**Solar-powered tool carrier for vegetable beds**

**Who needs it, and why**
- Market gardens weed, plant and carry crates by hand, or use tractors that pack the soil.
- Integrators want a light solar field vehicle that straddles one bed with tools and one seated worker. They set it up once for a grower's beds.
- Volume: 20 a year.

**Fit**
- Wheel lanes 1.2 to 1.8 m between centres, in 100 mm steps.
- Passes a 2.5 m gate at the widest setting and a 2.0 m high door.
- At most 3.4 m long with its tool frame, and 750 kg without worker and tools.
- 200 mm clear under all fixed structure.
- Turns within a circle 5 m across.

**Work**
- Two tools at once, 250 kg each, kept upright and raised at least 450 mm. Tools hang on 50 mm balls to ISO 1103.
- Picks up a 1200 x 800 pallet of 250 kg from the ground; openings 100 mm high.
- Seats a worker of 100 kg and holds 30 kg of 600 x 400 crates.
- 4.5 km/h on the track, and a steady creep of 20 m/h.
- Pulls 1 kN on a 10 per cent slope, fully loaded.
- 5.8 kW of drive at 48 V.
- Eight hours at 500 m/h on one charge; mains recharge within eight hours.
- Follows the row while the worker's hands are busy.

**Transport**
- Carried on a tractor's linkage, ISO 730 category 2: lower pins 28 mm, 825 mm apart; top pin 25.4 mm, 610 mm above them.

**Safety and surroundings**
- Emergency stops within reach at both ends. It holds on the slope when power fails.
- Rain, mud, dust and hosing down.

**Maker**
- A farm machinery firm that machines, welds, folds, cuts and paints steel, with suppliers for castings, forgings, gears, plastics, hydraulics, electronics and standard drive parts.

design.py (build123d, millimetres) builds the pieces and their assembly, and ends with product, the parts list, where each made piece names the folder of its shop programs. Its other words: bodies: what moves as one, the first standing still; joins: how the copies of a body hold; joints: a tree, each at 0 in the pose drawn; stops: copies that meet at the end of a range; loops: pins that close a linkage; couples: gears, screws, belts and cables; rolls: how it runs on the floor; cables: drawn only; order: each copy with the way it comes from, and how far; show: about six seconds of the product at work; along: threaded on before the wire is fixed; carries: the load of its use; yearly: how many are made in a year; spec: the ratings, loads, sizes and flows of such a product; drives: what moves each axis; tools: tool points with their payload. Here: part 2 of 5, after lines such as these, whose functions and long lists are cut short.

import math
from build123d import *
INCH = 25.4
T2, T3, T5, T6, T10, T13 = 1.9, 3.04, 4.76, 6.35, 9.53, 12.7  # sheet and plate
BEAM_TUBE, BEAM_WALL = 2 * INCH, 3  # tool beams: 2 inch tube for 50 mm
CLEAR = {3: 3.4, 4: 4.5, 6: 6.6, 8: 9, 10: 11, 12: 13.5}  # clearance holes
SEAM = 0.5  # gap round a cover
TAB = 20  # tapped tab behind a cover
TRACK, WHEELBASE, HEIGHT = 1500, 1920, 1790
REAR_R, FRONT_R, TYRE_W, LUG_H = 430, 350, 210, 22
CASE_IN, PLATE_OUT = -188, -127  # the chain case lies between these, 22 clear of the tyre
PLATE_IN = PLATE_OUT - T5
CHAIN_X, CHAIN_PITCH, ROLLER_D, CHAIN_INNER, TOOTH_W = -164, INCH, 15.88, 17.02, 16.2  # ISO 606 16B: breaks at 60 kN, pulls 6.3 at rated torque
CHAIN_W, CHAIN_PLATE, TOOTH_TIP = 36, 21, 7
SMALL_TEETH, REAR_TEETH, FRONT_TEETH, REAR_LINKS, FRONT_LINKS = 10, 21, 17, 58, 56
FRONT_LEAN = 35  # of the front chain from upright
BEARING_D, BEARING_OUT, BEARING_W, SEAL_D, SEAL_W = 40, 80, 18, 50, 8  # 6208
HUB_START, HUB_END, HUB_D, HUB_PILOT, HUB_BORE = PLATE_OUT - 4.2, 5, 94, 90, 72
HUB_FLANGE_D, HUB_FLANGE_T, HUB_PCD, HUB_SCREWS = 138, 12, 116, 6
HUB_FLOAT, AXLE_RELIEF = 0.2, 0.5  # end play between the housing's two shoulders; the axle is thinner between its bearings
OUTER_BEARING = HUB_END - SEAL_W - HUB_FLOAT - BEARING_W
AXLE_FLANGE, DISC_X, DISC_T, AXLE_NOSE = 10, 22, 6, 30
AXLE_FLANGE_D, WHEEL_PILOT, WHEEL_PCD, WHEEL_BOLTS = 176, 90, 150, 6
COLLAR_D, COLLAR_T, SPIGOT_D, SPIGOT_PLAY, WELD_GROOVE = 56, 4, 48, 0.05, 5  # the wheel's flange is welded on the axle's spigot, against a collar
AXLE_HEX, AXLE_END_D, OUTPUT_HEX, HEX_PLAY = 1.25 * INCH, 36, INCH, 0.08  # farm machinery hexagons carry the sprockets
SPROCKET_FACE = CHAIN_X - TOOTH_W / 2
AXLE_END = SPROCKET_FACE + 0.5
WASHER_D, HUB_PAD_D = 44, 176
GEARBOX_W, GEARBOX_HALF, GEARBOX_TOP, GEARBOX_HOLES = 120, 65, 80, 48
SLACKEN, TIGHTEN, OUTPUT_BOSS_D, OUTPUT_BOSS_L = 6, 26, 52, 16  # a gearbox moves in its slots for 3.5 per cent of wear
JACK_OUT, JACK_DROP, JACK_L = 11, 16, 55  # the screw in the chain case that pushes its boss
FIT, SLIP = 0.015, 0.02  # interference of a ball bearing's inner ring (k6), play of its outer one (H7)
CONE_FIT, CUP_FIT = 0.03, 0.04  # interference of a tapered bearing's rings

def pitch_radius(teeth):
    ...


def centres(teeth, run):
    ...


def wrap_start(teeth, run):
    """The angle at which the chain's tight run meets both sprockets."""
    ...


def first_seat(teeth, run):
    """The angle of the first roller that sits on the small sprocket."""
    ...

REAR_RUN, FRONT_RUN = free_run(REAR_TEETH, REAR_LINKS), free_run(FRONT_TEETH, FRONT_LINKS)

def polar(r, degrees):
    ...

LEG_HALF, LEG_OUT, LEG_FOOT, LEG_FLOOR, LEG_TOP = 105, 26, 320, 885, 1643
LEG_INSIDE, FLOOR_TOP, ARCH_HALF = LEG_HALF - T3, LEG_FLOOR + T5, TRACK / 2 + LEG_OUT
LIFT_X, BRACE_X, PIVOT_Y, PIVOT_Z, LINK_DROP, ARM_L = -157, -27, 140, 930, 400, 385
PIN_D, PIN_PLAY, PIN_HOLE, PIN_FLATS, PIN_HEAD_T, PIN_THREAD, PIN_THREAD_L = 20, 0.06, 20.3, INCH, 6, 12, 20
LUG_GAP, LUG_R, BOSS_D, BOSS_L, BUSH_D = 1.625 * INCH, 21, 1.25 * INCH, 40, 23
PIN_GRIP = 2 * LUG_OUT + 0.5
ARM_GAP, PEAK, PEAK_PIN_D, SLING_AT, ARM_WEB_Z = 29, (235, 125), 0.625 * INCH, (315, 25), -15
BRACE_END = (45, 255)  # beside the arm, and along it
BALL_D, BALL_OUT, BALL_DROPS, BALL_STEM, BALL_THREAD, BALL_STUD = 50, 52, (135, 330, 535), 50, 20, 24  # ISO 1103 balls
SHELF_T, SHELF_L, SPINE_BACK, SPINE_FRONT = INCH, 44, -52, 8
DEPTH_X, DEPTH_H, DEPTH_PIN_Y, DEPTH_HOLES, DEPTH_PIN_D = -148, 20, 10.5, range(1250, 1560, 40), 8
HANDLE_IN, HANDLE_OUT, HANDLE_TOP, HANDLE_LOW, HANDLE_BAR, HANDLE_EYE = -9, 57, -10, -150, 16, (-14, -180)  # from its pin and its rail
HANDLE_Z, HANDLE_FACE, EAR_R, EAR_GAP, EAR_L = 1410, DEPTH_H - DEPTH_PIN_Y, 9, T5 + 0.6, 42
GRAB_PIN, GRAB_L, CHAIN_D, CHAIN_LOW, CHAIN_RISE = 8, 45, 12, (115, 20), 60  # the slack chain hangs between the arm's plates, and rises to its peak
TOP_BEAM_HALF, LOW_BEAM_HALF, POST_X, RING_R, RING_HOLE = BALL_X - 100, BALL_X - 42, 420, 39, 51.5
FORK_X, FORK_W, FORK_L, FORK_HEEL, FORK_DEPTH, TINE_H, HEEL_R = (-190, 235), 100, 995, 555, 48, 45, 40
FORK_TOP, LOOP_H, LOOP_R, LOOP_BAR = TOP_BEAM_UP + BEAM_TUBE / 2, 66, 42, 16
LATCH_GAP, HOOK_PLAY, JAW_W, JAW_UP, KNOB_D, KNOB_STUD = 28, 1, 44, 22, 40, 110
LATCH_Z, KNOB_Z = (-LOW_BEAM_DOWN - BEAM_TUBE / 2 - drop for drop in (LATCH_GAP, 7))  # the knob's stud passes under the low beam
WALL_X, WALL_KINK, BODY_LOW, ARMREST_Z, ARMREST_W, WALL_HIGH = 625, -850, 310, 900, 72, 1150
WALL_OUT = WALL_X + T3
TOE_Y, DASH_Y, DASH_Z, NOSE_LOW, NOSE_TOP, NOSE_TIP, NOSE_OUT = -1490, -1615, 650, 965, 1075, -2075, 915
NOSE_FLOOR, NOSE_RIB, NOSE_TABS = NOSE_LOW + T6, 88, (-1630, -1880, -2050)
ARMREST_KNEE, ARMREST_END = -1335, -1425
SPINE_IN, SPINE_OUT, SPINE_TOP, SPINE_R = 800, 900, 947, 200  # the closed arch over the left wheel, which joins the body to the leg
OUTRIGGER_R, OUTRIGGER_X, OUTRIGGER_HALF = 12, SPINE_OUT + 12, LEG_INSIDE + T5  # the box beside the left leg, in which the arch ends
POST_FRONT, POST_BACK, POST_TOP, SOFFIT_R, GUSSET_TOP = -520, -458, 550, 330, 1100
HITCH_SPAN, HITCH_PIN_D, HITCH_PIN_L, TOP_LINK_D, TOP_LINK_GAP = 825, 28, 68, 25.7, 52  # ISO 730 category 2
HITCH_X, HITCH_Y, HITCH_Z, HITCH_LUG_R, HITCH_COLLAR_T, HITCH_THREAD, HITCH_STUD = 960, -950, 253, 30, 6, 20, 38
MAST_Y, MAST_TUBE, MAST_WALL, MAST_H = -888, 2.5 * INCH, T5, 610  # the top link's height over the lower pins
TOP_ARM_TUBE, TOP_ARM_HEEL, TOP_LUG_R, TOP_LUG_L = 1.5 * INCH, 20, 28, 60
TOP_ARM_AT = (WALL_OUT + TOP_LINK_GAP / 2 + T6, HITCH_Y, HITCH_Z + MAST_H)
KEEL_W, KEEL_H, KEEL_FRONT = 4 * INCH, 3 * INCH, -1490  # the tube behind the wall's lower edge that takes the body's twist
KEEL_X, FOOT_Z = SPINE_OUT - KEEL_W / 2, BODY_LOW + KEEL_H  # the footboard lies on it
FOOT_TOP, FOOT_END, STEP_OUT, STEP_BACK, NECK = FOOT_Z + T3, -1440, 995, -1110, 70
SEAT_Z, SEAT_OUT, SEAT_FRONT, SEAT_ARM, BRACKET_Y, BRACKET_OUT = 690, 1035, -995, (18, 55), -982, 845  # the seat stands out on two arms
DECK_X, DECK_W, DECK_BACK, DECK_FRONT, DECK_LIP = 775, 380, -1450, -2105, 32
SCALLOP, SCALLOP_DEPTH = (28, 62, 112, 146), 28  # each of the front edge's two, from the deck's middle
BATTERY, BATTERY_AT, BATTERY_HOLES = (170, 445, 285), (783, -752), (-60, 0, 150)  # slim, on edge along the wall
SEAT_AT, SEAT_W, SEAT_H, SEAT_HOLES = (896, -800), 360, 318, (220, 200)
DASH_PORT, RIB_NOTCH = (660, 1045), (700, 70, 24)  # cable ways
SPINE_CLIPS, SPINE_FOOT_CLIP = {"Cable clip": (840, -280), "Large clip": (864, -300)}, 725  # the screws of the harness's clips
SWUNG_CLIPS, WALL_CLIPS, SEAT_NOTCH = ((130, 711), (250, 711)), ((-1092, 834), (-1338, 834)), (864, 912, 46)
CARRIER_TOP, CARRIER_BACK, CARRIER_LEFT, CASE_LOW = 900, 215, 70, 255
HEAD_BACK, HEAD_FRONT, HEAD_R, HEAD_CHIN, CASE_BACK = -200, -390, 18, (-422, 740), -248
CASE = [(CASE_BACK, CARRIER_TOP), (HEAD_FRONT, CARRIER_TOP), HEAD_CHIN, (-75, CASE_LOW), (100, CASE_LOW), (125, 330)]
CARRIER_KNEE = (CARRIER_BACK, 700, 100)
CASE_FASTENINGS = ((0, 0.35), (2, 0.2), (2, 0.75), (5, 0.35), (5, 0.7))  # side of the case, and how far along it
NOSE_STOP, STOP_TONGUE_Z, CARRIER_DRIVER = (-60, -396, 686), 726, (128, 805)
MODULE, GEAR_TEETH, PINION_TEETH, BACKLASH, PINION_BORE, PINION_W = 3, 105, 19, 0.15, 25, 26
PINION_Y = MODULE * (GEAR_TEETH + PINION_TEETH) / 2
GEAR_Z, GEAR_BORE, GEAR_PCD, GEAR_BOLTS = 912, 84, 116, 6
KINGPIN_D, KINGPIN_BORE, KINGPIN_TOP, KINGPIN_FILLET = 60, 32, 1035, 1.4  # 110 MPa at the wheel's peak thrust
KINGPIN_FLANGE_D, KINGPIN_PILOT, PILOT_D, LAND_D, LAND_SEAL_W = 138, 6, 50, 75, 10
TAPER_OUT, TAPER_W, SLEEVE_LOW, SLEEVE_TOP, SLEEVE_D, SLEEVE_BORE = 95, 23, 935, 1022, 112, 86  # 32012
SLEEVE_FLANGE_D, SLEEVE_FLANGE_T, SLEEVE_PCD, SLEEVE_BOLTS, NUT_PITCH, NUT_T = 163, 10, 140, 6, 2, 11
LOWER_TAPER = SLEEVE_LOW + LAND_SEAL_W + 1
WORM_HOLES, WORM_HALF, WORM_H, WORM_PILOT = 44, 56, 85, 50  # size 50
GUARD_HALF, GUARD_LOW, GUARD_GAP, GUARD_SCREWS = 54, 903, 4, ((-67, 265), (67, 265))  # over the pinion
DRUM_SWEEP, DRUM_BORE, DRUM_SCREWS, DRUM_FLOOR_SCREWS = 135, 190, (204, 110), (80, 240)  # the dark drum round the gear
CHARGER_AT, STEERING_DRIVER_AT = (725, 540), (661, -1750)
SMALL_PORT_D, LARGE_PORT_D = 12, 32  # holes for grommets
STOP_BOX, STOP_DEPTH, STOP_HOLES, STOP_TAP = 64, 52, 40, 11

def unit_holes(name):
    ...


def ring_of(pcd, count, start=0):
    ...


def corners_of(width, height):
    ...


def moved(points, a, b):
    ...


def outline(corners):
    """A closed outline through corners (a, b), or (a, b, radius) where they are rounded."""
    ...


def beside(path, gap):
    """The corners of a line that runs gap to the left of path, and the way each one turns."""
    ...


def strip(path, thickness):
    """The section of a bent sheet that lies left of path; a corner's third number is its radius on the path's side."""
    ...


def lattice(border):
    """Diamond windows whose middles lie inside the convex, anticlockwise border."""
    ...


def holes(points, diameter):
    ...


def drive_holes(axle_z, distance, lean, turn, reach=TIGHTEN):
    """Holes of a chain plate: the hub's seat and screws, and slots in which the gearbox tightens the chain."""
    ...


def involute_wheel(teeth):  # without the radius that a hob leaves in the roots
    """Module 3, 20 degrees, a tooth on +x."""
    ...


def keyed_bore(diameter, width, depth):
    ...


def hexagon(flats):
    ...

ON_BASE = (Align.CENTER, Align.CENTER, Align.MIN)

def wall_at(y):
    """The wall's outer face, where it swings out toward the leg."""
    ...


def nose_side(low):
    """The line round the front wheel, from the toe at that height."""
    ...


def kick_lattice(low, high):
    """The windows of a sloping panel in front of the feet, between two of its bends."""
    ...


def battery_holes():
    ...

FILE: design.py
def make_body_floor():
    """Battery shelf, footboard and dash in one."""
    toe, knee = nose_side(FOOT_Z)[:2]
    with BuildPart() as part:
        with BuildSketch(Plane.YZ.offset(WALL_OUT)):
            add(strip([(DASH_Y, NOSE_TOP), knee, toe, (FOOT_END, FOOT_Z)], T3))
        extrude(amount=NOSE_OUT - WALL_OUT)
        with BuildSketch(Plane.XY.offset(FOOT_Z)):
            add(outline([(WALL_OUT, FOOT_END), (NOSE_OUT, FOOT_END), (NOSE_OUT, FOOT_END + 12), (STEP_OUT, FOOT_END + 12, 30), (STEP_OUT, STEP_BACK, 60),
                         (SPINE_OUT, SEAT_FRONT - 20, 60), (SPINE_OUT, POST_FRONT), (wall_at(POST_FRONT), POST_FRONT),
                         (wall_at(WALL_KINK) + 0.05, WALL_KINK), (WALL_OUT, WALL_KINK - 20)]))
            for left, right, back in ((670, 775, -1065), (930, 955, -1130)):  # on both sides of the keel
                add(lattice([(left, -1375), (right, -1375), (right, back), (left, back)]), mode=Mode.SUBTRACT)
            add(holes(moved(battery_holes(), *BATTERY_AT), CLEAR[8]), mode=Mode.SUBTRACT)
            add(holes([(WALL_OUT + MAST_TUBE / 2, MAST_Y)], 10), mode=Mode.SUBTRACT)  # drain
        extrude(amount=T3)
        extrude(Pos(0, 0, FOOT_Z) * holes([(SPINE_IN - 50, FOOT_END - 30)], 25), T3, mode=Mode.SUBTRACT)  # the neck's drain
        extrude(kick_lattice(toe, knee), 2 * T3, both=True, mode=Mode.SUBTRACT)
        with BuildSketch(Plane.XZ.offset(-DASH_Y)):
            add(holes([DASH_PORT], LARGE_PORT_D))
        extrude(amount=-T3, mode=Mode.SUBTRACT)
    return part.part


def spine_clips():
    (x, y), (large_x, large_y) = SPINE_CLIPS.values()
    return [("Cable clip", Pos(x, y, SPINE_TOP) * Rot(0, 0, 90)), ("Large clip", Pos(large_x, large_y, SPINE_TOP) * Rot(0, 0, -90)),
            ("Large clip", Pos(large_x, POST_FRONT, SPINE_FOOT_CLIP) * Rot(90, 0, -90))]


def make_body_spine():
    """The back of the arch over the left wheel; below, it reaches across to the wall."""
    wall = wall_at(POST_FRONT + T5)
    with BuildPart() as part:
        with BuildSketch(Plane.YZ.offset(SPINE_IN)):
            add(strip([(-OUTRIGGER_HALF, SPINE_TOP), (POST_FRONT, SPINE_TOP, SPINE_R), (POST_FRONT, BODY_LOW + T3)], T5))
        extrude(amount=SPINE_OUT - SPINE_IN)
        with BuildSketch(Plane.XZ.offset(-POST_FRONT)):
            add(outline([(wall, BODY_LOW + T3), (SPINE_IN, BODY_LOW + T3), (SPINE_IN, POST_TOP), (wall, POST_TOP)]))
        extrude(amount=-T5)
        with Locations(*[place for _, place in spine_clips()]):
            Hole(2, T5)
    return part.part


def make_body_post():
    """The arch's inside, round the tyre; below, it reaches across to the wall."""
    with BuildPart() as part:
        with BuildSketch(Plane.YZ.offset(SPINE_IN)):
            add(strip([(POST_BACK, BODY_LOW + T3), (POST_BACK, LEG_FLOOR, SOFFIT_R), (-OUTRIGGER_HALF, LEG_FLOOR)], T5))
        extrude(amount=SPINE_OUT - SPINE_IN)
        with BuildSketch(Plane.XZ.offset(-POST_BACK)):
            add(outline([(wall_at(POST_BACK), BODY_LOW + T3), (SPINE_IN, BODY_LOW + T3), (SPINE_IN, POST_TOP), (wall_at(POST_BACK), POST_TOP)]))
        extrude(amount=T5)
    return part.part


def make_spine_cheek():
    top, low, front, back = SPINE_TOP - T5, LEG_FLOOR + T5, POST_FRONT + T5, POST_BACK - T5
    with BuildPart() as part:
        with BuildSketch(Plane.YZ):
            add(outline([(-OUTRIGGER_HALF, top), (front, top, SPINE_R - T5), (front, BODY_LOW + T3), (back, BODY_LOW + T3), (back, low, SOFFIT_R + T5),
                         (-OUTRIGGER_HALF, low)]))
        extrude(amount=T5 / 2, both=True)
    return part.part


def make_post_cap():
    front, back = POST_FRONT + T5, POST_BACK - T5
    with BuildPart() as part:
        with BuildSketch():
            add(outline([(wall_at(front), front), (SPINE_IN, front), (SPINE_IN, back), (wall_at(back), back)]))
        extrude(amount=-T3)
    return part.part


def make_post_sole():
    with BuildPart() as part:
        with BuildSketch():
            add(outline([(wall_at(POST_FRONT), POST_FRONT), (SPINE_OUT, POST_FRONT), (SPINE_OUT, POST_BACK), (wall_at(POST_BACK), POST_BACK)]))
            add(holes([(SPINE_IN + s * 50, (POST_FRONT + POST_BACK) / 2) for s in (-1, 1)], 10), mode=Mode.SUBTRACT)  # drains
        extrude(amount=T3)
    return part.part


def make_outrigger():
    """Carries the left leg's cheeks on to the arch's outer side; the front one rises as a gusset."""
    x, y = OUTRIGGER_X, OUTRIGGER_HALF
    with BuildPart() as part:
        with BuildSketch(Plane.XY.offset(LEG_FLOOR)):
            add(strip([(ARCH_HALF, -y), (x, -y, OUTRIGGER_R), (x, y, OUTRIGGER_R), (ARCH_HALF, y)], T5))
        extrude(amount=SPINE_TOP - LEG_FLOOR)
        with BuildSketch(Plane.XZ.offset(y)):
            add(outline([(ARCH_HALF, SPINE_TOP), (SPINE_OUT - 30, SPINE_TOP), (ARCH_HALF + 15, GUSSET_TOP), (ARCH_HALF, GUSSET_TOP)]))
        extrude(amount=-T5)
    return part.part


def make_outrigger_deck():
    """Top and bottom of the outrigger."""
    x, y = OUTRIGGER_X - T5, LEG_INSIDE
    with BuildPart() as part:
        with BuildSketch():
            add(outline([(ARCH_HALF, -y), (x, -y, OUTRIGGER_R - T5), (x, y, OUTRIGGER_R - T5), (ARCH_HALF, y)]))
        extrude(amount=T5)
    return part.part


def make_leg_sill():  # ties the cheeks together under the cover
    with BuildPart() as part:
        with BuildSketch(Plane.YZ.offset(LEG_OUT)):
            add(outline([(-LEG_INSIDE, FLOOR_TOP), (LEG_INSIDE, FLOOR_TOP), (LEG_INSIDE, SPINE_TOP), (-LEG_INSIDE, SPINE_TOP)]))
        extrude(amount=-T6)
    return part.part


def make_rib_of(root, tip, tip_depth):
    """Under the footboard, from a side of the keel."""
    with BuildPart() as part:
        with BuildSketch(Plane.XZ):
            add(outline([(tip, 0), (tip, -tip_depth), (root, 2 * BEAM_WALL - KEEL_H), (root, 0)]))
        extrude(amount=T5 / 2, both=True)
    return part.part


def make_foot_rib():
    return make_rib_of(SPINE_OUT - KEEL_W, WALL_OUT, 45)


def make_step_rib():
    return make_rib_of(SPINE_OUT, STEP_OUT - 10, 8)


KICK_LOW, KICK_HIGH = (FOOT_END, FOOT_Z + 30), (DASH_Y + NECK, DASH_Z + 10)


def make_dash_back():  # the second skin of the neck between footboard and nose
    r = 2 * T2
    with BuildPart() as part:
        with BuildSketch(Plane.YZ.offset(WALL_OUT)):
            add(strip([(FOOT_END, FOOT_TOP), (*KICK_LOW, r), (*KICK_HIGH, r), (DASH_Y + NECK, NOSE_FLOOR, r), (DASH_Y + T3, NOSE_FLOOR)], T2))
        extrude(amount=NOSE_OUT - WALL_OUT)
        extrude(kick_lattice(KICK_LOW, KICK_HIGH), 2 * T2, both=True, mode=Mode.SUBTRACT)
    return part.part


def make_armrest():
    with BuildPart() as part:
        with BuildSketch(Plane.YZ.offset(WALL_OUT)):
            add(strip([(MAST_Y + MAST_TUBE / 2, ARMREST_Z), (ARMREST_KNEE, ARMREST_Z, 40), (ARMREST_END, NOSE_TOP)], T3))
        extrude(amount=ARMREST_W)
        extrude(Pos(0, 0, ARMREST_Z) * holes([TOP_ARM_AT[:2]], 40), -T3, mode=Mode.SUBTRACT)  # for the top link arm's pin
    return part.part


def make_nose_cheek():
    with BuildPart() as part:
        with BuildSketch(Plane.YZ.offset(NOSE_OUT)):
            add(outline([(FOOT_END, FOOT_Z), *nose_side(FOOT_Z), (DECK_BACK - 10, NOSE_TOP), (DASH_Y + NECK, 880, 100), (*KICK_HIGH, 100), KICK_LOW]))
        extrude(amount=T3)
    return part.part


KINGPIN = (TRACK / 2, -WHEELBASE)
GUARD_REACH = MODULE * (GEAR_TEETH + 2) / 2 + GUARD_GAP
GUARD_FRONT = math.sqrt(GUARD_REACH**2 - (GUARD_HALF - 2 * T2) ** 2)


def make_nose_floor():
    with BuildPart() as part:
        with BuildSketch():
            add(outline([(WALL_OUT, NOSE_TIP + T3), (NOSE_OUT, NOSE_TIP + T3), (NOSE_OUT, DASH_Y), (WALL_OUT, DASH_Y)]))
            add(holes([KINGPIN], SLEEVE_D + 0.3), mode=Mode.SUBTRACT)
            add(holes(moved(ring_of(SLEEVE_PCD, SLEEVE_BOLTS), *KINGPIN), CLEAR[10]), mode=Mode.SUBTRACT)
            add(holes(moved([*GUARD_SCREWS, *corners_of(*DRUM_SCREWS)], *KINGPIN), 6), mode=Mode.SUBTRACT)
            add(holes([(KINGPIN[0], KINGPIN[1] + PINION_Y)], WORM_PILOT + 0.3), mode=Mode.SUBTRACT)
            add(holes(moved(corners_of(2 * WORM_HOLES, 2 * WORM_HOLES), KINGPIN[0], KINGPIN[1] + PINION_Y), CLEAR[8]), mode=Mode.SUBTRACT)
            add(holes(moved([p[::-1] for p in unit_holes("Steering driver")], *STEERING_DRIVER_AT), 4), mode=Mode.SUBTRACT)
        extrude(amount=T6)
    return part.part


def make_pinion_guard():  # keeps fingers out of the mesh; the dash closes its back
    w, flange, r = GUARD_HALF, GUARD_SCREWS[1][0] + 9, T2
    with BuildPart() as part:
        with BuildSketch(Plane.XZ.offset(KINGPIN[1] - DASH_Y + 2)):
            add(strip([(-flange, NOSE_LOW - T2), (-w, NOSE_LOW - T2, r), (-w, GUARD_LOW, 2 * r), (w, GUARD_LOW, 2 * r), (w, NOSE_LOW - T2, r),
                       (flange, NOSE_LOW - T2)], T2))
        extrude(amount=DASH_Y - KINGPIN[1] - 2 - GUARD_FRONT)
        with BuildSketch(Plane.XY.offset(GUARD_LOW)):
            Circle(GUARD_REACH)
            Rectangle(2 * (w - 4 * r), 2 * GUARD_REACH, mode=Mode.INTERSECT)
            add(holes([(0, PINION_Y)], 18))  # for the pinion's screw
        extrude(amount=T2, mode=Mode.SUBTRACT)
        extrude(Pos(0, 0, NOSE_LOW) * holes(GUARD_SCREWS, CLEAR[6]), -T2, mode=Mode.SUBTRACT)
    return part.part


def make_drum_lid():
    r = GUARD_REACH + T2
    with BuildPart() as part:
        with BuildSketch():
            Circle(r)
            with Locations((0, polar(r, DRUM_SWEEP - 90)[1])):
                Rectangle(2 * r, r, align=(Align.CENTER, Align.MIN), mode=Mode.SUBTRACT)
            Circle(DRUM_BORE / 2, mode=Mode.SUBTRACT)
            add(holes(corners_of(*DRUM_SCREWS), CLEAR[6]), mode=Mode.SUBTRACT)
        extrude(amount=-T2)
    return part.part


DRUM_H = NOSE_LOW - T2 - GUARD_LOW


def make_drum_skirt():
    """Half of the drum's wall: rolled from the front, then straight on to the pinion's guard."""
    end = DRUM_SWEEP - 90
    run = (polar(GUARD_REACH, end)[0] - GUARD_HALF - T2) / math.sin(math.radians(end))
    on = lambda r: Vector(*polar(r, end)) + Vector(*polar(run, DRUM_SWEEP))
    with BuildPart() as part:
        with BuildSketch():
            with BuildLine():
                for r in (GUARD_REACH, GUARD_REACH + T2):
                    ThreePointArc(polar(r, -90), polar(r, 0), polar(r, end))
                    Line(polar(r, end), on(r))
                Line(polar(GUARD_REACH, -90), polar(GUARD_REACH + T2, -90))
                Line(on(GUARD_REACH), on(GUARD_REACH + T2))
            make_face()
        extrude(amount=DRUM_H / 2, both=True)
    return part.part


def make_drum_floor():  # turns with the carrier, and shuts the drum from below
    with BuildPart() as part:
        with BuildSketch():
            Circle(GUARD_REACH - GUARD_GAP / 2)
            Circle(KINGPIN_FLANGE_D / 2 + 2, mode=Mode.SUBTRACT)
            add(holes(corners_of(*DRUM_FLOOR_SCREWS), CLEAR[6]), mode=Mode.SUBTRACT)
        extrude(amount=T2)
    return part.part


def make_nose_rib():  # two of them take the kingpin's moment into the walls
    with BuildPart() as part:
        with BuildSketch(Plane.XZ):
            add(outline([(WALL_OUT, NOSE_FLOOR), (NOSE_OUT, NOSE_FLOOR), (NOSE_OUT, NOSE_TOP), (WALL_OUT, NOSE_TOP)]))
            with Locations((RIB_NOTCH[0], NOSE_TOP)):
                RectangleRounded(RIB_NOTCH[1], 2 * RIB_NOTCH[2], 8, mode=Mode.SUBTRACT)
        extrude(amount=T5 / 2, both=True)
    return part.part


def make_nose_plate():
    with BuildPart() as part:
        with BuildSketch(Plane.YZ.offset(WALL_OUT)):
            add(strip([(NOSE_TIP, NOSE_TOP), (NOSE_TIP, NOSE_LOW)], T3))
        extrude(amount=NOSE_OUT - WALL_OUT)
    return part.part


def deck_screws():
    return [(x, y) for x in (WALL_OUT + TAB / 2, NOSE_OUT - TAB / 2) for y in NOSE_TABS]


def make_deck():
    right, left = DECK_X - DECK_W / 2, DECK_X + DECK_W / 2
    root = DECK_BACK - 15
    scallop = list(zip(SCALLOP, (DECK_FRONT, DECK_FRONT + SCALLOP_DEPTH, DECK_FRONT + SCALLOP_DEPTH, DECK_FRONT)))
    edge = [(DECK_X + s * x, y, 40) for s in (-1, 1) for x, y in scallop[::s]]
    with BuildPart() as part:
        with BuildSketch():
            add(outline([(right, DECK_FRONT, 25), *edge, (left, DECK_FRONT, 25), (left, root, 20), (690, root), (690, root - 8), (684, root - 8),
                         (684, DECK_BACK + 10, 8), (right, DECK_BACK + 10, 20)]))
            with Locations(*[(x, y) for x in (right + 22, left - 22) for y in (-1560, -1705, -1850, -1995)]):
                SlotOverall(110, 20, rotation=90, mode=Mode.SUBTRACT)
            add(holes(deck_screws(), CLEAR[6]), mode=Mode.SUBTRACT)
        extrude(amount=T3)
        with BuildSketch(Plane.YZ.offset(690)):  # the lip that keeps crates from the driver
            add(strip([(root, 0), (DECK_BACK, 0, 2 * T3), (DECK_BACK + 22, DECK_LIP)], T3))
        extrude(amount=left - 25 - 690)
    return part.part


def seat_arm_tip():
    return [(SEAT_OUT - 15, SEAT_Z - T3 - SEAT_ARM[0], 10), (SEAT_OUT - 15, SEAT_Z - T3)]


def make_seat_bracket():  # carries the seat's front and the charger, and takes the top link's pull to the keel
    top = SEAT_Z - T3
    with BuildPart() as part:
        with BuildSketch(Plane.XZ):
            add(outline([(WALL_OUT, FOOT_TOP), (SPINE_OUT, FOOT_TOP), (SPINE_OUT, FOOT_TOP + 8), (BRACKET_OUT, FOOT_TOP + 70, 60),
                         (BRACKET_OUT, top - SEAT_ARM[1], 40), *seat_arm_tip(), (WALL_OUT, top)]))
            add(holes([(CHARGER_AT[0], CHARGER_AT[1] + z) for z, _ in unit_holes("Charger")], 6), mode=Mode.SUBTRACT)
        extrude(amount=T5 / 2, both=True)
    return part.part


def make_seat_arm():  # carries the seat's back
    with BuildPart() as part:
        with BuildSketch(Plane.XZ):
            add(outline([(SPINE_OUT, SEAT_Z - T3 - SEAT_ARM[1]), *seat_arm_tip(), (SPINE_OUT, SEAT_Z - T3)]))
        extrude(amount=T5 / 2, both=True)
    return part.part


def make_seat_plate():
    """From the wall out under the seat; it is notched round the mast, and for the battery's cables."""
    mast, (right, left, reach) = WALL_OUT + MAST_TUBE, SEAT_NOTCH
    front, back, end = MAST_Y - MAST_TUBE / 2, MAST_Y + MAST_TUBE / 2, POST_FRONT + T5
    with BuildPart() as part:
        with BuildSketch():
            add(outline([(WALL_OUT, SEAT_FRONT), (SEAT_OUT, SEAT_FRONT, 12), (SEAT_OUT, end, 12), (left, end), (left, POST_FRONT - reach, 10),
                         (right, POST_FRONT - reach, 10), (right, POST_FRONT), (wall_at(POST_FRONT), POST_FRONT), (wall_at(WALL_KINK) + 0.05, WALL_KINK),
                         (wall_at(WALL_KINK) + 0.05, back), (mast, back), (mast, front), (WALL_OUT, front)]))
            add(holes(moved(corners_of(*SEAT_HOLES), *SEAT_AT), CLEAR[8]), mode=Mode.SUBTRACT)
        extrude(amount=-T3)
    return part.part


HITCH_COLLAR_D, LINCH_D, LINCH_IN = 1.75 * INCH, 12, 13


def hitch_pin_line():
    r = HITCH_PIN_D / 2
    return [(r - 3, HITCH_PIN_L), (r, HITCH_PIN_L - 3), (r, 0), (HITCH_COLLAR_D / 2, 0)]


def hitch_stud_line():
    r, tip = HITCH_THREAD / 2, -HITCH_COLLAR_T - HITCH_STUD
    return [(r - 1.8, tip), (r, tip + 1.8), (r, -HITCH_COLLAR_T), (HITCH_COLLAR_D / 2, -HITCH_COLLAR_T)]


def make_hitch_pin():
    with BuildPart() as part:
        with BuildSketch(Plane.XZ):
            add(outline([(0, -HITCH_COLLAR_T - HITCH_STUD), *hitch_stud_line(), *hitch_pin_line()[::-1], (0, HITCH_PIN_L)]))
        revolve(axis=Axis.Z)
        with BuildSketch(Plane.XZ):
            add(holes([(0, HITCH_PIN_L - LINCH_IN)], LINCH_D))
        extrude(amount=HITCH_PIN_D, both=True, mode=Mode.SUBTRACT)
    return part.part


def make_hitch_lug():
    """Reaches out and down from the keel, about its pin."""
    root, top, low, r = SPINE_OUT - HITCH_X, FOOT_Z - HITCH_Z, BODY_LOW - HITCH_Z, HITCH_LUG_R
    with BuildPart() as part:
        with BuildSketch(Plane.XZ):
            add(outline([(root, low), (-r / 2, -r, 25), (r, -r, 25), (r, low, 20), (root + 12, top), (root, top)]))
            Circle(HITCH_THREAD / 2 + 0.25, mode=Mode.SUBTRACT)
        extrude(amount=T13 / 2, both=True)
    return part.part


def make_mast_lug():
    reach, half = MAST_Y - MAST_TUBE / 2 - HITCH_Y, MAST_TUBE / 2 - 2 * MAST_WALL
    with BuildPart() as part:
        with BuildSketch():
            add(outline([(half, reach), (-half, reach), (-LUG_R, -LUG_R, 15), (LUG_R, -LUG_R, 15)]))
            Circle(PIN_HOLE / 2, mode=Mode.SUBTRACT)
        extrude(amount=T5 / 2, both=True)
    return part.part


def make_top_link_bridge():
    with BuildPart() as part:
        Box(TOP_LINK_GAP, TOP_ARM_TUBE + 10, T13, align=ON_BASE)
    return part.part


def make_top_link_lug():  # for the tractor's top link, ISO 730 category 2
    half = TOP_ARM_TUBE / 2 + 5
    with BuildPart() as part:
        with BuildSketch(Plane.XZ):
            add(outline([(-TOP_LUG_L, -half), (TOP_LUG_R, -TOP_LUG_R - 2, 24), (TOP_LUG_R, TOP_LUG_R + 2, 24), (-TOP_LUG_L, half)]))
            Circle(TOP_LINK_D / 2, mode=Mode.SUBTRACT)
        extrude(amount=T6 / 2, both=True)
    return part.part


# ================================================================ front carrier and steering
CHIN_MITRE = 0.75 * T3  # the case's wall starts where it touches the hood's edge


def head_line():
    return [(HEAD_BACK, CARRIER_TOP), (HEAD_FRONT, CARRIER_TOP, HEAD_R), HEAD_CHIN]


def on_case(side, distance):
    """A point on a side of the case, so far from its first corner, or back from its last."""
    a, b = Vector(*CASE[side]), Vector(*CASE[(side + 1) % len(CASE)])
    return tuple((a if distance > 0 else b) + (b - a).normalized() * distance)[:2]


def make_carrier_plate():
    back, brow, chin = (p[:2] for p in beside(head_line(), T3))  # it lies under the hood
    with BuildPart() as part:
        with BuildSketch(Plane.YZ.offset(PLATE_IN)):
            add(outline([(CARRIER_BACK, CARRIER_TOP), (HEAD_BACK, CARRIER_TOP), back, (*brow, HEAD_R - T3), chin, on_case(2, CHIN_MITRE),
                         *[(*p, 2 * T3) for p in CASE[3:5]], CASE[5], CARRIER_KNEE]))
            add(drive_holes(FRONT_R, centres(FRONT_TEETH, FRONT_RUN), FRONT_LEAN, -90), mode=Mode.SUBTRACT)
            add(lattice([(92, 450), (122, 450), (178, 700), (-70, 700)]), mode=Mode.SUBTRACT)
            add(holes(moved(unit_holes("Traction controller"), *CARRIER_DRIVER), 4), mode=Mode.SUBTRACT)
        extrude(amount=T5)
    return part.part


def case_half(front):
    """The case's wall, from the hood down to the middle of its sole."""
    bends, sole = [(*p, 2 * T3) for p in CASE], (0, CASE_LOW)
    return [on_case(2, CHIN_MITRE), bends[3], sole] if front else [sole, *bends[4:], on_case(5, -3.7)]


def make_case_front():
    with BuildPart() as part:
        with BuildSketch(Plane.YZ.offset(CASE_IN)):
            add(strip(case_half(True), T3))
        extrude(amount=PLATE_IN - CASE_IN)
    return part.part


def make_case_back():
    with BuildPart() as part:
        with BuildSketch(Plane.YZ.offset(CASE_IN)):
            add(strip(case_half(False), T3))
        extrude(amount=PLATE_IN - CASE_IN)
    return part.part


def case_tabs():
    """Each tab's middle, and the angle of the wall that it stands on."""
    found = []
    for side, share in CASE_FASTENINGS:
        a, b = Vector(*CASE[side]), Vector(*CASE[(side + 1) % len(CASE)])
        way = (b - a).normalized()
        at = a + (b - a) * share + Vector(-way.Y, way.X) * (T3 + TAB / 2)
        found.append((at.X, at.Y, math.degrees(math.atan2(way.Y, way.X))))
    return found


def make_case_cover():
    with BuildPart() as part:
        with BuildSketch(Plane.YZ.offset(CASE_IN)):
            corners = beside([CASE[-1], *CASE, CASE[0]], T3 + SEAM)[1:-1]
            add(outline([(a, b, HEAD_R - T3 - SEAM if k == 1 else 5) for k, (a, b, _) in enumerate(corners)]))
            add(holes([t[:2] for t in case_tabs()], CLEAR[6]), mode=Mode.SUBTRACT)
        extrude(amount=T2)
    return part.part


def make_head_skin():
    """The hood, in one over chain case and motor; a tongue under its chin carries the stop button."""
    (x, y, z), lean = NOSE_STOP, (HEAD_CHIN[0] - HEAD_FRONT) / (HEAD_CHIN[1] - CARRIER_TOP)
    fold = (HEAD_CHIN[0] + lean * (STOP_TONGUE_Z - HEAD_CHIN[1]), STOP_TONGUE_Z, 2 * T3)
    with BuildPart() as part:
        with BuildSketch(Plane.YZ.offset(CASE_IN)):
            add(strip(head_line(), T3))
        extrude(amount=CARRIER_LEFT - CASE_IN)
        with BuildSketch(Plane.YZ.offset(x)):
            add(strip([HEAD_CHIN, fold, (y, STOP_TONGUE_Z, T3), (y, z - STOP_BOX / 2)], T3))
        extrude(amount=STOP_BOX / 2, both=True)
        with BuildSketch(Plane.XZ.offset(-y)):
            add(holes([(x + s * STOP_HOLES / 2, z) for s in (-1, 1)], CLEAR[4]))
            add(holes([(x, z)], 12))
        extrude(amount=-T3, mode=Mode.SUBTRACT)
        with BuildSketch(Plane.XY.offset(CARRIER_TOP)):  # the corner behind the case
            add(outline([(CASE_IN, HEAD_BACK), (CASE_IN, CASE_BACK), (PLATE_IN, HEAD_BACK)]))
        extrude(amount=-T3, mode=Mode.SUBTRACT)
    return part.part


def make_head_cheek():
    with BuildPart() as part:
        with BuildSketch(Plane.YZ.offset(CARRIER_LEFT)):
            add(outline([(CARRIER_BACK, CARRIER_TOP), *head_line()[1:], (CASE_BACK, HEAD_CHIN[1], 200), (CARRIER_BACK, 865)]))
        extrude(amount=T3)
    return part.part


def make_carrier_top():
    with BuildPart() as part:
        with BuildSketch():
            add(outline([(PLATE_OUT, HEAD_BACK), (CARRIER_LEFT, HEAD_BACK), (CARRIER_LEFT, CARRIER_BACK), (PLATE_OUT, CARRIER_BACK)]))
            Circle(PILOT_D / 2 + 0.15, mode=Mode.SUBTRACT)
            add(holes(ring_of(GEAR_PCD, GEAR_BOLTS, 30), 10), mode=Mode.SUBTRACT)
            add(holes(corners_of(*DRUM_FLOOR_SCREWS), 6), mode=Mode.SUBTRACT)
        extrude(amount=-T13)
    return part.part


def make_carrier_gusset():
    top = CARRIER_TOP - T13
    with BuildPart() as part:
        with BuildSketch(Plane.XZ):
            add(outline([(PLATE_OUT, top), (PLATE_OUT, top - 140), (PLATE_OUT + 15, top - 140), (CARRIER_LEFT, top - 20), (CARRIER_LEFT, top)]))
        extrude(amount=T6)
    return part.part


def make_carrier_flange():  # edges the latticed plate against side forces, in line with the gusset
    corner = Vector(*CASE[5])
    way = (Vector(*CARRIER_KNEE[:2]) - corner).normalized()
    foot = corner + way * (T10 / math.tan(math.radians(way.get_angle(Vector(*CASE[0]) - corner))))
    with BuildPart() as part:
        with BuildSketch(Plane.YZ.offset(CASE_IN)):
            add(strip([(foot.X, foot.Y), CARRIER_KNEE, (CARRIER_BACK, CARRIER_TOP)], T10))
        extrude(amount=PLATE_IN - CASE_IN)
    return part.part


def gear_holes():
    with BuildSketch() as sketch:
        Circle(GEAR_BORE / 2 + 0.1)
        add(holes(ring_of(GEAR_PCD, GEAR_BOLTS, 30), CLEAR[10]))
        add(holes(ring_of(215, 8), 60))
    return sketch.sketch


def make_steering_gear():
    with BuildPart() as part:
        with BuildSketch():
            add(involute_wheel(GEAR_TEETH))
            add(gear_holes(), mode=Mode.SUBTRACT)
        extrude(amount=T13)
    return part.part


KEY_W, PINION_KEY = 8, (8.1, 3.3)  # DIN 6885: the key, and the width (D10) and depth of its way in the hub


def make_steering_pinion():
    with BuildPart() as part:
        with BuildSketch():
            add(involute_wheel(PINION_TEETH))
            add(keyed_bore(PINION_BORE, *PINION_KEY), mode=Mode.SUBTRACT)
        extrude(amount=PINION_W)
    return part.part


THREAD_START = SLEEVE_TOP - 2.5  # the thread runs on under the bearing


def kingpin_line(stock=0):
    """(radius, height) from the top down to the flange; a third number rounds the corner under the lower bearing."""
    r, seat = KINGPIN_D / 2, (KINGPIN_D + CONE_FIT) / 2 + stock
    return [(r - 1.5, KINGPIN_TOP), (r, KINGPIN_TOP - 1.5), (r, LOWER_TAPER + TAPER_W + 2), (seat, LOWER_TAPER + TAPER_W), (seat, LOWER_TAPER, KINGPIN_FILLET),
            (LAND_D / 2 - 1, LOWER_TAPER), (LAND_D / 2, LOWER_TAPER - 1),
            (LAND_D / 2, GEAR_Z + T13 - 1, KINGPIN_FILLET), (GEAR_BORE / 2 - 0.5, GEAR_Z + T13 - 1), (GEAR_BORE / 2, GEAR_Z + T13 - 1.5),
            (GEAR_BORE / 2, GEAR_Z), (KINGPIN_FLANGE_D / 2, GEAR_Z)]


KINGPIN_LOW = CARRIER_TOP - KINGPIN_PILOT


def kingpin_foot_line():
    return [(PILOT_D / 2 - 1, KINGPIN_LOW), (PILOT_D / 2, KINGPIN_LOW + 1), (PILOT_D / 2, CARRIER_TOP), (KINGPIN_FLANGE_D / 2, CARRIER_TOP)]


def make_kingpin():  # hollow, for the front drive's cables
    with BuildPart() as part:
        with BuildSketch(Plane.XZ):
            add(outline([(KINGPIN_BORE / 2, KINGPIN_TOP), *kingpin_line(), *kingpin_foot_line()[::-1], (KINGPIN_BORE / 2, KINGPIN_LOW)]))
        revolve(axis=Axis.Z)
        with Locations(*[(x, y, GEAR_Z) for x, y in ring_of(GEAR_PCD, GEAR_BOLTS, 30)]):
            Hole(CLEAR[10] / 2, GEAR_Z - CARRIER_TOP)
    return part.part


def stepped_line(diameter, end, shoulder_at, next_diameter):
    """(radius, height) of a chamfered spigot or seat, from its end to its shoulder."""
    r, inward = diameter / 2, math.copysign(1, shoulder_at - end)
    return [(r - math.copysign(1, next_diameter - diameter), end), (r, end + inward), (r, shoulder_at), (next_diameter / 2, shoulder_at)]


def flanged_section(low, high):
    return outline([*low[0], *high[0][::-1], *high[1], *low[1][::-1]])


SLEEVE_FLANGE_TOP = NOSE_FLOOR + SLEEVE_FLANGE_T
SLEEVE_ENDS = (  # outside and bore of the lower and the upper end
    (stepped_line(SLEEVE_D, SLEEVE_LOW, NOSE_FLOOR, SLEEVE_FLANGE_D), stepped_line(TAPER_OUT - CUP_FIT, SLEEVE_LOW, LOWER_TAPER + TAPER_W,
            SLEEVE_BORE)),
    (stepped_line(SLEEVE_D, SLEEVE_TOP, SLEEVE_FLANGE_TOP, SLEEVE_FLANGE_D),
     stepped_line(TAPER_OUT - CUP_FIT, SLEEVE_TOP, SLEEVE_TOP - TAPER_W, SLEEVE_BORE)),
)


def make_steering_sleeve():
    with BuildPart() as part:
        with BuildSketch(Plane.XZ):
            add(flanged_section(*SLEEVE_ENDS))
        revolve(axis=Axis.Z)
        with Locations(*[(x, y, SLEEVE_FLANGE_TOP) for x, y in ring_of(SLEEVE_PCD, SLEEVE_BOLTS)]):
            Hole(CLEAR[10] / 2, SLEEVE_FLANGE_T)
    return part.part


# ================================================================ hubs, about z, which points away from the chain case
HUB_BACK = PLATE_OUT + HUB_FLANGE_T

HUB_ENDS = (  # outside and bore of the inner and the outer end
    (stepped_line(HUB_PILOT, HUB_START, PLATE_OUT, HUB_FLANGE_D), stepped_line(BEARING_OUT + SLIP, HUB_START, HUB_START + BEARING_W, HUB_BORE)),
    (stepped_line(HUB_D, HUB_END, HUB_BACK, HUB_FLANGE_D), stepped_line(BEARING_OUT + SLIP, HUB_END, OUTER_BEARING - HUB_FLOAT, HUB_BORE)),
)


def make_hub_housing():
    with BuildPart() as part:
        with BuildSketch(Plane.XZ):
            add(flanged_section(*HUB_ENDS))
        revolve(axis=Axis.Z)
        with Locations(*[(x, y, HUB_BACK) for x, y in ring_of(HUB_PCD, HUB_SCREWS)]):
            Hole(4, HUB_FLANGE_T)
    return part.part


AXLE_TAP = 22


def axle_line():
    """(radius, height) from the sprocket's end to the collar."""
    r, seat, shoulder_at = AXLE_END_D / 2, (BEARING_D + FIT) / 2, OUTER_BEARING + BEARING_W
    return [(r - 1, AXLE_END), (r, AXLE_END + 1), (r, HUB_START + 0.5), (seat - 1, HUB_START + 0.5), (seat, HUB_START + 1.5), (seat, shoulder_at),
            (SEAL_D / 2 - 1, shoulder_at), (SEAL_D / 2, shoulder_at + 1), (SEAL_D / 2, AXLE_FLANGE - COLLAR_T), (COLLAR_D / 2, AXLE_FLANGE - COLLAR_T)]


def relief_line():
    """(radius, height) between the bearings' seats."""
    seat, start, end = (BEARING_D + FIT) / 2, HUB_START + BEARING_W + 1, OUTER_BEARING - 1
    return [(seat, start), (seat - AXLE_RELIEF / 2, start + 1), (seat - AXLE_RELIEF / 2, end - 1), (seat, end)]


SPIGOT_R = (SPIGOT_D - SPIGOT_PLAY) / 2
AXLE_NOSE_LINE = [(SPIGOT_R - WELD_GROOVE, AXLE_NOSE), (SPIGOT_R, AXLE_NOSE - WELD_GROOVE), (SPIGOT_R, AXLE_FLANGE), (COLLAR_D / 2, AXLE_FLANGE)]
FLANGE_LINE = stepped_line(WHEEL_PILOT - 0.2, AXLE_NOSE, DISC_X, AXLE_FLANGE_D)
FLANGE_BORE = [(SPIGOT_D / 2 + WELD_GROOVE, AXLE_NOSE), (SPIGOT_D / 2, AXLE_NOSE - WELD_GROOVE), (SPIGOT_D / 2, AXLE_FLANGE + 1), (SPIGOT_D / 2 + 1, AXLE_FLANGE)]


def make_wheel_flange():
    with BuildPart() as part:
        with BuildSketch(Plane.XZ):
            add(outline([*FLANGE_LINE, (AXLE_FLANGE_D / 2, AXLE_FLANGE), *FLANGE_BORE[::-1]]))
        revolve(axis=Axis.Z)
        with Locations(*[(x, y, DISC_X) for x, y in ring_of(WHEEL_PCD, WHEEL_BOLTS)]):
            Hole(6, DISC_X - AXLE_FLANGE)
    return part.part


def make_axle():
    with BuildPart() as part:
        with BuildSketch(Plane.XZ):
            add(outline([(0, AXLE_END), *axle_line(), *AXLE_NOSE_LINE[::-1], (0, AXLE_NOSE)]))
            add(outline(relief_line()), mode=Mode.SUBTRACT)
        revolve(axis=Axis.Z)
        with Locations(Pos(0, 0, AXLE_END) * Rot(180, 0, 0)):
            Hole(5, AXLE_TAP)
        with BuildSketch(Plane.XY.offset(AXLE_END)):
            Circle(BEARING_D / 2)
            add(hexagon(AXLE_HEX - HEX_PLAY), mode=Mode.SUBTRACT)
        extrude(amount=HUB_START + 0.5 - AXLE_END, mode=Mode.SUBTRACT)
    return part.part


def make_hub_pad():  # spreads the wheel's moment in the chain plate
    with BuildPart() as part:
        with BuildSketch():
            Circle(HUB_PAD_D / 2)
            Circle(HUB_BORE / 2, mode=Mode.SUBTRACT)
            add(holes(ring_of(HUB_PCD, HUB_SCREWS), CLEAR[8]), mode=Mode.SUBTRACT)
        extrude(amount=-T6)
    return part.part


def make_jack_lug():
    with BuildPart() as part:
        with BuildSketch():
            add(outline([(-JACK_OUT, -22), (11, -14, 6), (11, 14, 6), (-JACK_OUT, 22)]))
            Circle(5, mode=Mode.SUBTRACT)
        extrude(amount=-T13)
    return part.part


def make_end_washer():
    with BuildPart() as part:
        with BuildSketch():
            Circle(WASHER_D / 2)
            Circle(CLEAR[10] / 2, mode=Mode.SUBTRACT)
        extrude(amount=T5)
    return part.part


# ================================================================ lifts (x across, y away from the leg)
ARM_BOSSES = ((0, 0), (ARM_L, 0), SLING_AT)


def make_arm_plate():
    y, z = PEAK
    with BuildPart() as part:
        with BuildSketch(Plane.YZ):
            add(outline([(0, -22), (y, -36, 300), (ARM_L, -22), (ARM_L, 22), (ARM_L - 18, 26), (y + 9, z + 11), (y - 9, z + 11), (85, 25, 60),
                         (0, 22)]))
            add(outline([(112, 24, 3), (y - 8, 24, 5), (y - 8, z - 17, 5)]), mode=Mode.SUBTRACT)
            add(outline([(y + 8, 24, 5), (ARM_L - 44, 24, 3), (y + 8, z - 17, 5)]), mode=Mode.SUBTRACT)
            add(holes(ARM_BOSSES, 44))
            add(holes([PEAK], 32))
            for at, length in ((85, 70), (180, 90)):
                with Locations((at, -4)):
                    SlotOverall(length, 18, mode=Mode.SUBTRACT)
            add(holes(ARM_BOSSES, BOSS_D + 0.2), mode=Mode.SUBTRACT)
            add(holes([PEAK], PEAK_PIN_D + 0.2), mode=Mode.SUBTRACT)
        extrude(amount=T5 / 2, both=True)
    return part.part


def make_arm_web():  # joins the plates against the sling's inward pull
    with BuildPart() as part:
        with BuildSketch():
            with Locations((0, ARM_L / 2)):
                Rectangle(ARM_GAP, ARM_L - 40)
        extrude(amount=-T3)
    return part.part


PEAK_PIN_L = ARM_GAP + 2 * T5


def make_peak_pin():
    with BuildPart() as part:
        Cylinder(PEAK_PIN_D / 2, PEAK_PIN_L)
    return part.part


def make_arm_boss():
    with BuildPart() as part:
        Cylinder(BOSS_D / 2, BOSS_L)
        Hole(BUSH_D / 2)
        chamfer(part.edges().filter_by(GeomType.CIRCLE).group_by(Axis.Z)[-1].sort_by(SortBy.RADIUS)[0], 1)
    return part.part


def make_brace_tab():
    root = ARM_GAP / 2 + T5 - BRACE_END[0]
    with BuildPart() as part:
        with BuildSketch():
            add(outline([(root, -28), (18, -17, 14), (18, 17, 14), (root, 28)]))
            Circle(CLEAR[12] / 2, mode=Mode.SUBTRACT)
        extrude(amount=T6)
    return part.part


def make_upright_plate():
    """From its upper pin down; each ball stands in a bay that is open for a coupling head or ring, and level with its shelf for a spanner."""
    top, middle, low = (-d - BALL_STEM for d in BALL_DROPS)
    tip = BALL_OUT + SHELF_L / 2 + 3
    lip = lambda z: [(tip, z - 30, 12), (tip, z, 3), (SPINE_FRONT, z, 18)]
    with BuildPart() as part:
        with BuildSketch(Plane.YZ):
            add(outline([(-26, 28, 22), (-28, -25, 40), (SPINE_BACK, -95, 60), (SPINE_BACK, low - 30, 35), *lip(low), (SPINE_FRONT, middle - 62, 25),
                         *lip(middle), (SPINE_FRONT, top - 62, 25), *lip(top), (SPINE_FRONT, -45, 20), (28, -18, 15), (28, 28, 22)]))
            add(holes([(0, 0), (0, -LINK_DROP)], PIN_HOLE), mode=Mode.SUBTRACT)
            with Locations(((SPINE_BACK + SPINE_FRONT) / 2, -280)):
                SlotOverall(110, 22, rotation=90, mode=Mode.SUBTRACT)
        extrude(amount=T5 / 2, both=True)
    return part.part


UPRIGHT_BACK = (-235, 180)  # middle and length


def make_upright_back():
    with BuildPart() as part:
        with BuildSketch(Plane.XZ):
            Rectangle(LUG_GAP, UPRIGHT_BACK[1])
            with GridLocations(0, 85, 1, 2):
                SlotOverall(60, 16, rotation=90, mode=Mode.SUBTRACT)
        extrude(amount=T5 / 2, both=True)
    return part.part


def make_ball_shelf():
    with BuildPart() as part:
        Box(LUG_GAP, SHELF_L, SHELF_T)
        Hole(BALL_THREAD / 2)
    return part.part


def pin_line():
    """(radius, height) from the thread's tip to the head."""
    r, t, tip = (PIN_D - PIN_PLAY) / 2, PIN_THREAD / 2, -PIN_GRIP - PIN_THREAD_L
    return [(t - 1.2, tip), (t, tip + 1.2), (t, -PIN_GRIP), (r - 1, -PIN_GRIP), (r, 1 - PIN_GRIP), (r, 0)]


def make_pivot_pin():
    with BuildPart() as part:
        with BuildSketch(Plane.XZ):
            add(outline([(0, -PIN_GRIP - PIN_THREAD_L), *pin_line(), (0, 0)]))
        revolve(axis=Axis.Z)
        with BuildSketch():
            RegularPolygon(PIN_FLATS / 2, 6, major_radius=False)
        extrude(amount=PIN_HEAD_T)
    return part.part


def make_handle():
    """A loop that frames the scale, with a tail for the grab hook; about its pin, with x toward the wheel."""
    (x, z), r, bar = HANDLE_EYE, 10.5, HANDLE_BAR
    with BuildPart() as part:
        with BuildSketch(Plane.XZ):
            add(outline([(HANDLE_IN, HANDLE_TOP, 3), (HANDLE_OUT, HANDLE_TOP, 20), (HANDLE_OUT, HANDLE_LOW + 12, 22), (x + r, z + 12, 12), (x + r, z),
                         (x - r, z), (x - r, z + 12, 12), (HANDLE_IN, HANDLE_LOW + 15, 40)]))
            add(holes([HANDLE_EYE], 2 * r))
            add(outline([(HANDLE_IN + bar, HANDLE_TOP - bar, 8), (HANDLE_OUT - bar, HANDLE_TOP - bar, 8), (HANDLE_OUT - bar, HANDLE_LOW + 21, 8),
                         (HANDLE_IN + bar, HANDLE_LOW + 6, 8)]), mode=Mode.SUBTRACT)
            add(holes([HANDLE_EYE], GRAB_PIN + 0.3), mode=Mode.SUBTRACT)
        extrude(amount=T6 / 2, both=True)
    return part.part


def make_handle_ear():  # two of them straddle the rail, so that the handle swings out along its taut chain
    with BuildPart() as part:
        with BuildSketch(Plane.YZ):
            add(outline([(-EAR_R, EAR_R, 8), (-EAR_R, -EAR_R - 5, 8), (HANDLE_FACE - 4, -EAR_L), (HANDLE_FACE, -EAR_L), (HANDLE_FACE, EAR_R, 8)]))
            Circle((DEPTH_PIN_D + 0.3) / 2, mode=Mode.SUBTRACT)
        extrude(amount=T5 / 2, both=True)
    return part.part


# ================================================================ tool frame and forks (about the line of the upper balls)
def make_frame_ring():
    with BuildPart() as part:
        with BuildSketch():
            Circle(RING_R)
            Rectangle(110, BEAM_TUBE - 10, align=(Align.MAX, Align.CENTER))
            Circle(RING_HOLE / 2, mode=Mode.SUBTRACT)
        extrude(amount=-T10)
    return part.part


FORK_FACE = -BEAM_TUBE / 2 - FORK_DEPTH


def make_fork_cheek():
    """Hook, shank and tine in one."""
    b, tine, top = BEAM_TUBE / 2, -FORK_HEEL + TINE_H, FORK_TOP
    with BuildPart() as part:
        with BuildSketch(Plane.YZ):
            add(outline([(-FORK_L, tine), (-FORK_L, tine - 10), (-FORK_L + 400, -FORK_HEEL, 500), (-b, -FORK_HEEL, HEEL_R), (-b, top),
                         (b + HOOK_PLAY, top), (b + HOOK_PLAY, top - 22), (b + 22, top - 22, 5), (b + 22, top + 24, 18), (-b, top + 24, 30),
                         (FORK_FACE + T3, top), (FORK_FACE, top), (FORK_FACE, tine, 10)]))
        extrude(amount=T5 / 2, both=True)
    return part.part


def make_fork_blade():
    """The face of tine and shank; it ends in the loop by which the fork is carried."""
    tine, half, top = -FORK_HEEL + TINE_H, FORK_W / 2, FORK_TOP + LOOP_H
    with BuildPart() as part:
        with BuildSketch(Plane.YZ):
            add(strip([(FORK_FACE, FORK_TOP), (FORK_FACE, tine, 10), (-FORK_L, tine)], T3))
        extrude(amount=half - T5, both=True)
        with BuildSketch(Plane.XZ.offset(-FORK_FACE)):
            add(outline([(-half, FORK_TOP), (half, FORK_TOP), (half, top, LOOP_R), (-half, top, LOOP_R)]))
            w, low, high, r = half - LOOP_BAR, FORK_TOP + 12, top - LOOP_BAR, LOOP_R - LOOP_BAR
            add(outline([(-w, low, 6), (w, low, 6), (w, high, r), (-w, high, r)]), mode=Mode.SUBTRACT)
        extrude(amount=-T3)
        with BuildSketch(Plane.XZ.offset(-FORK_FACE)):
            add(holes([(0, KNOB_Z)], CLEAR[10]))
        extrude(amount=-T3, mode=Mode.SUBTRACT)
    return part.part


def make_fork_latch():  # backs the shank's face under the knob, and carries the jaw's heel
    half, b = FORK_W / 2 - T5, BEAM_TUBE / 2
    with BuildPart() as part:
        with BuildSketch():
            add(outline([(-half, FORK_FACE + T3), (half, FORK_FACE + T3), (half, -b), (JAW_W / 2, b), (-JAW_W / 2, b), (-half, -b)]))
        extrude(amount=-T6)
    return part.part


def make_fork_jaw():  # the knob draws it against the back of the low beam
    low, high = LATCH_Z - T6 - KNOB_Z, LATCH_Z + LATCH_GAP + JAW_UP - KNOB_Z
    with BuildPart() as part:
        with BuildSketch(Plane.XZ):
            with Locations((0, (low + high) / 2)):
                RectangleRounded(JAW_W, high - low, 5)
            Circle(5, mode=Mode.SUBTRACT)
        extrude(amount=-T10)
    return part.part


# ================================================================ bought: wheels, and their drives
def make_tyre_of(radius, rim, lugs):
    w, crown = TYRE_W / 2, radius - LUG_H
    belly = (rim + crown) / 2 - 15
    skin = [(rim, 70), (rim + 18, 70), (belly - 15, w - 7, 30), (belly + 15, w, 60), (crown - 28, w - 5), (crown - 14, w - 13), (crown - 6, w - 32),
            (crown, 30)]
    inner = [(rim, 56), (rim + 24, 56), (belly, w - 16), (crown - 34, w - 19), (crown - 20, w - 36), (crown - 14, 30)]
    both = lambda half: half + [(p[0], -p[1], *p[2:]) for p in half[::-1]]
    with BuildPart() as lug:
        with BuildSketch(Plane.XZ.offset(-120)):
            add(outline([(crown - 9, -30), (radius + 2, -30), (radius + 2, 20), (radius - 9, 60), (radius - 24, w - 1), (crown - 36, w - 1),
                         (crown - 48, w - 11), (crown - 22, w - 30), (crown - 9, 20)]))
        extrude(amount=160)
        Cylinder(radius, TYRE_W, rotation=(0, 0, 180), mode=Mode.INTERSECT)
        with BuildSketch(Plane.YZ.offset(crown - 70)):
            add(outline([(-15, -12), (11, -12), (65, 55), (87, w + 2), (57, w + 2), (41, 64)]))
        extrude(amount=110, mode=Mode.INTERSECT)
    with BuildPart() as part:
        with BuildSketch(Plane.XZ):
            add(outline(both(skin) + both(inner)[::-1]))
        revolve(axis=Axis.Z)
        other = mirror(lug.part, Plane.XY, mode=Mode.PRIVATE)
        add([Rot(0, 0, 180 * k / lugs) * (other if k % 2 else lug.part) for k in range(2 * lugs)])
    return part.part


def make_rim_of(rim):
    well = rim - 24
    with BuildPart() as part:
        with BuildSketch(Plane.XZ):
            add(strip([(rim + 17, -82), (rim + 17, -70), (rim, -70), (rim, -42), (well, -28), (well, 28), (rim, 42), (rim, 70), (rim + 17, 70),
                       (rim + 17, 82)], 4))
            add(strip([(WHEEL_PILOT / 2, DISC_X), (105, DISC_X), (135, DISC_X + 16), (well - 22, DISC_X + 12), (well - 3, DISC_X - 6)], DISC_T))
        revolve(axis=Axis.Z)
        with Locations(*[(x, y, DISC_X + DISC_T) for x, y in ring_of(WHEEL_PCD, WHEEL_BOLTS)]):
            Hole(CLEAR[12] / 2, DISC_T)
    return part.part


def make_turned_of(corners):
    """A bought ring or pin from its half section (radius, height)."""
    with BuildPart() as part:
        with BuildSketch(Plane.XZ):
            add(outline(corners))
        revolve(axis=Axis.Z)
    return part.part


def make_ring_of(bore, outer, width):
    return make_turned_of([(bore / 2, 0), (outer / 2, 0), (outer / 2, width), (bore / 2, width)])


def make_sprocket_of(teeth, bore, hub, hub_end):
    """A roller's seat lies on +x."""
    r, seat, step = pitch_radius(teeth), ROLLER_D / 2 + 0.03, 360 / teeth
    centre = lambda k: Vector(*polar(r, k * step))
    flank, tip = CHAIN_PITCH - seat, r * math.cos(math.pi / teeth) + TOOTH_TIP
    with BuildPart() as part:
        with BuildSketch(Plane.XY.offset(SPROCKET_FACE)):
            with BuildLine():
                for k in range(teeth):
                    a, b = centre(k), centre(k + 1)
                    along, out = (b - a).normalized(), Vector(*polar(1, (k + 0.5) * step))
                    rise = math.degrees(math.asin((tip - (a + b).length / 2) / flank))
                    on = lambda c, s, t: c + along * (s * polar(flank, t)[0]) + out * polar(flank, t)[1]
                    ThreePointArc(a + (centre(k - 1) - a).normalized() * seat, a - a.normalized() * seat, a + along * seat)
                    ThreePointArc(on(b, -1, 0), on(b, -1, rise / 2), on(b, -1, rise))
                    Line(on(b, -1, rise), on(a, 1, rise))
                    ThreePointArc(on(a, 1, rise), on(a, 1, rise / 2), on(a, 1, 0))
            make_face()
        extrude(amount=TOOTH_W)
        with Locations((0, 0, SPROCKET_FACE)):
            Cylinder(hub / 2, hub_end - SPROCKET_FACE, align=ON_BASE)
        extrude(Pos(0, 0, SPROCKET_FACE) * hexagon(bore), hub_end - SPROCKET_FACE, mode=Mode.SUBTRACT)
    return part.part


def make_drive_chain_of(teeth, run):  # large sprocket at the origin, small one on +y; the side plates as two bands
    big, small, far, start = pitch_radius(teeth), pitch_radius(SMALL_TEETH), Vector(0, centres(teeth, run)), wrap_start(teeth, run)
    low = [Vector(*polar(big, start - 360 * k / teeth)) for k in range(int((180 + 2 * start) * teeth / 360) + 2)]
    seat = first_seat(teeth, run)
    high = [far + Vector(*polar(small, seat + 360 * k / SMALL_TEETH)) for k in range(-1, int((180 - start - seat) * SMALL_TEETH / 360) + 2)]
    between = lambda a, b: [a + (b - a) * (k / n) for n in [round((b - a).length / CHAIN_PITCH)] for k in range(1, n)]
    rollers = [*low, *high, *between(low[0], high[0]), *between(low[-1], high[-1])]
    with BuildSketch() as band:
        for grow, mode in ((CHAIN_PLATE / 2, Mode.ADD), (-CHAIN_PLATE / 2, Mode.SUBTRACT)):
            with BuildLine():
                a = ThreePointArc(*[polar(big + grow, t) for t in (start, -90, 180 - start)])
                b = ThreePointArc(*[far + Vector(*polar(small + grow, t)) for t in (start, 90, 180 - start)])
                Line(a @ 0, b @ 0)
                Line(a @ 1, b @ 1)
            make_face(mode=mode)
    with BuildPart() as part:
        extrude(Pos(0, 0, CHAIN_X) * holes(rollers, ROLLER_D), CHAIN_INNER / 2, both=True)
        for s in (-1, 1):
            extrude(Pos(0, 0, CHAIN_X + s * CHAIN_INNER / 2) * band.sketch, (CHAIN_W - CHAIN_INNER) / 2, dir=(0, 0, s))
    return part.part


MOTOR_AXIS, BOSS_END, TERMINAL = PLATE_OUT + GEARBOX_W / 2, PLATE_IN - OUTPUT_BOSS_L, (260, 2)  # the terminal box's end, and its lead's place
OUTPUT_COLLAR = BOSS_END - 1


def make_wheel_gearbox():
    with BuildPart() as part:
        with BuildSketch(Plane.XY.offset(PLATE_OUT)):
            add(outline([(-GEARBOX_HALF, -GEARBOX_HALF, 14), (GEARBOX_HALF, -GEARBOX_HALF, 14), (GEARBOX_HALF, GEARBOX_TOP),
                         (-GEARBOX_HALF, GEARBOX_TOP)]))
        extrude(amount=GEARBOX_W)
        with Locations(*[(s * GEARBOX_HALF, 0, MOTOR_AXIS + z) for s in (-1, 1) for z in (-24, -8, 8, 24)]):
            Box(12, 100, 9, mode=Mode.SUBTRACT)
        extrude(Pos(0, 0, BOSS_END) * holes([(0, 0)], OUTPUT_BOSS_D), PLATE_OUT - BOSS_END)
        extrude(Pos(0, 0, BOSS_END) * holes([(0, 0)], 34.1), PLATE_OUT + 100 - BOSS_END, mode=Mode.SUBTRACT)
        extrude(Pos(0, 0, PLATE_OUT) * holes(corners_of(2 * GEARBOX_HOLES, 2 * GEARBOX_HOLES), 8), 16, mode=Mode.SUBTRACT)
    return part.part
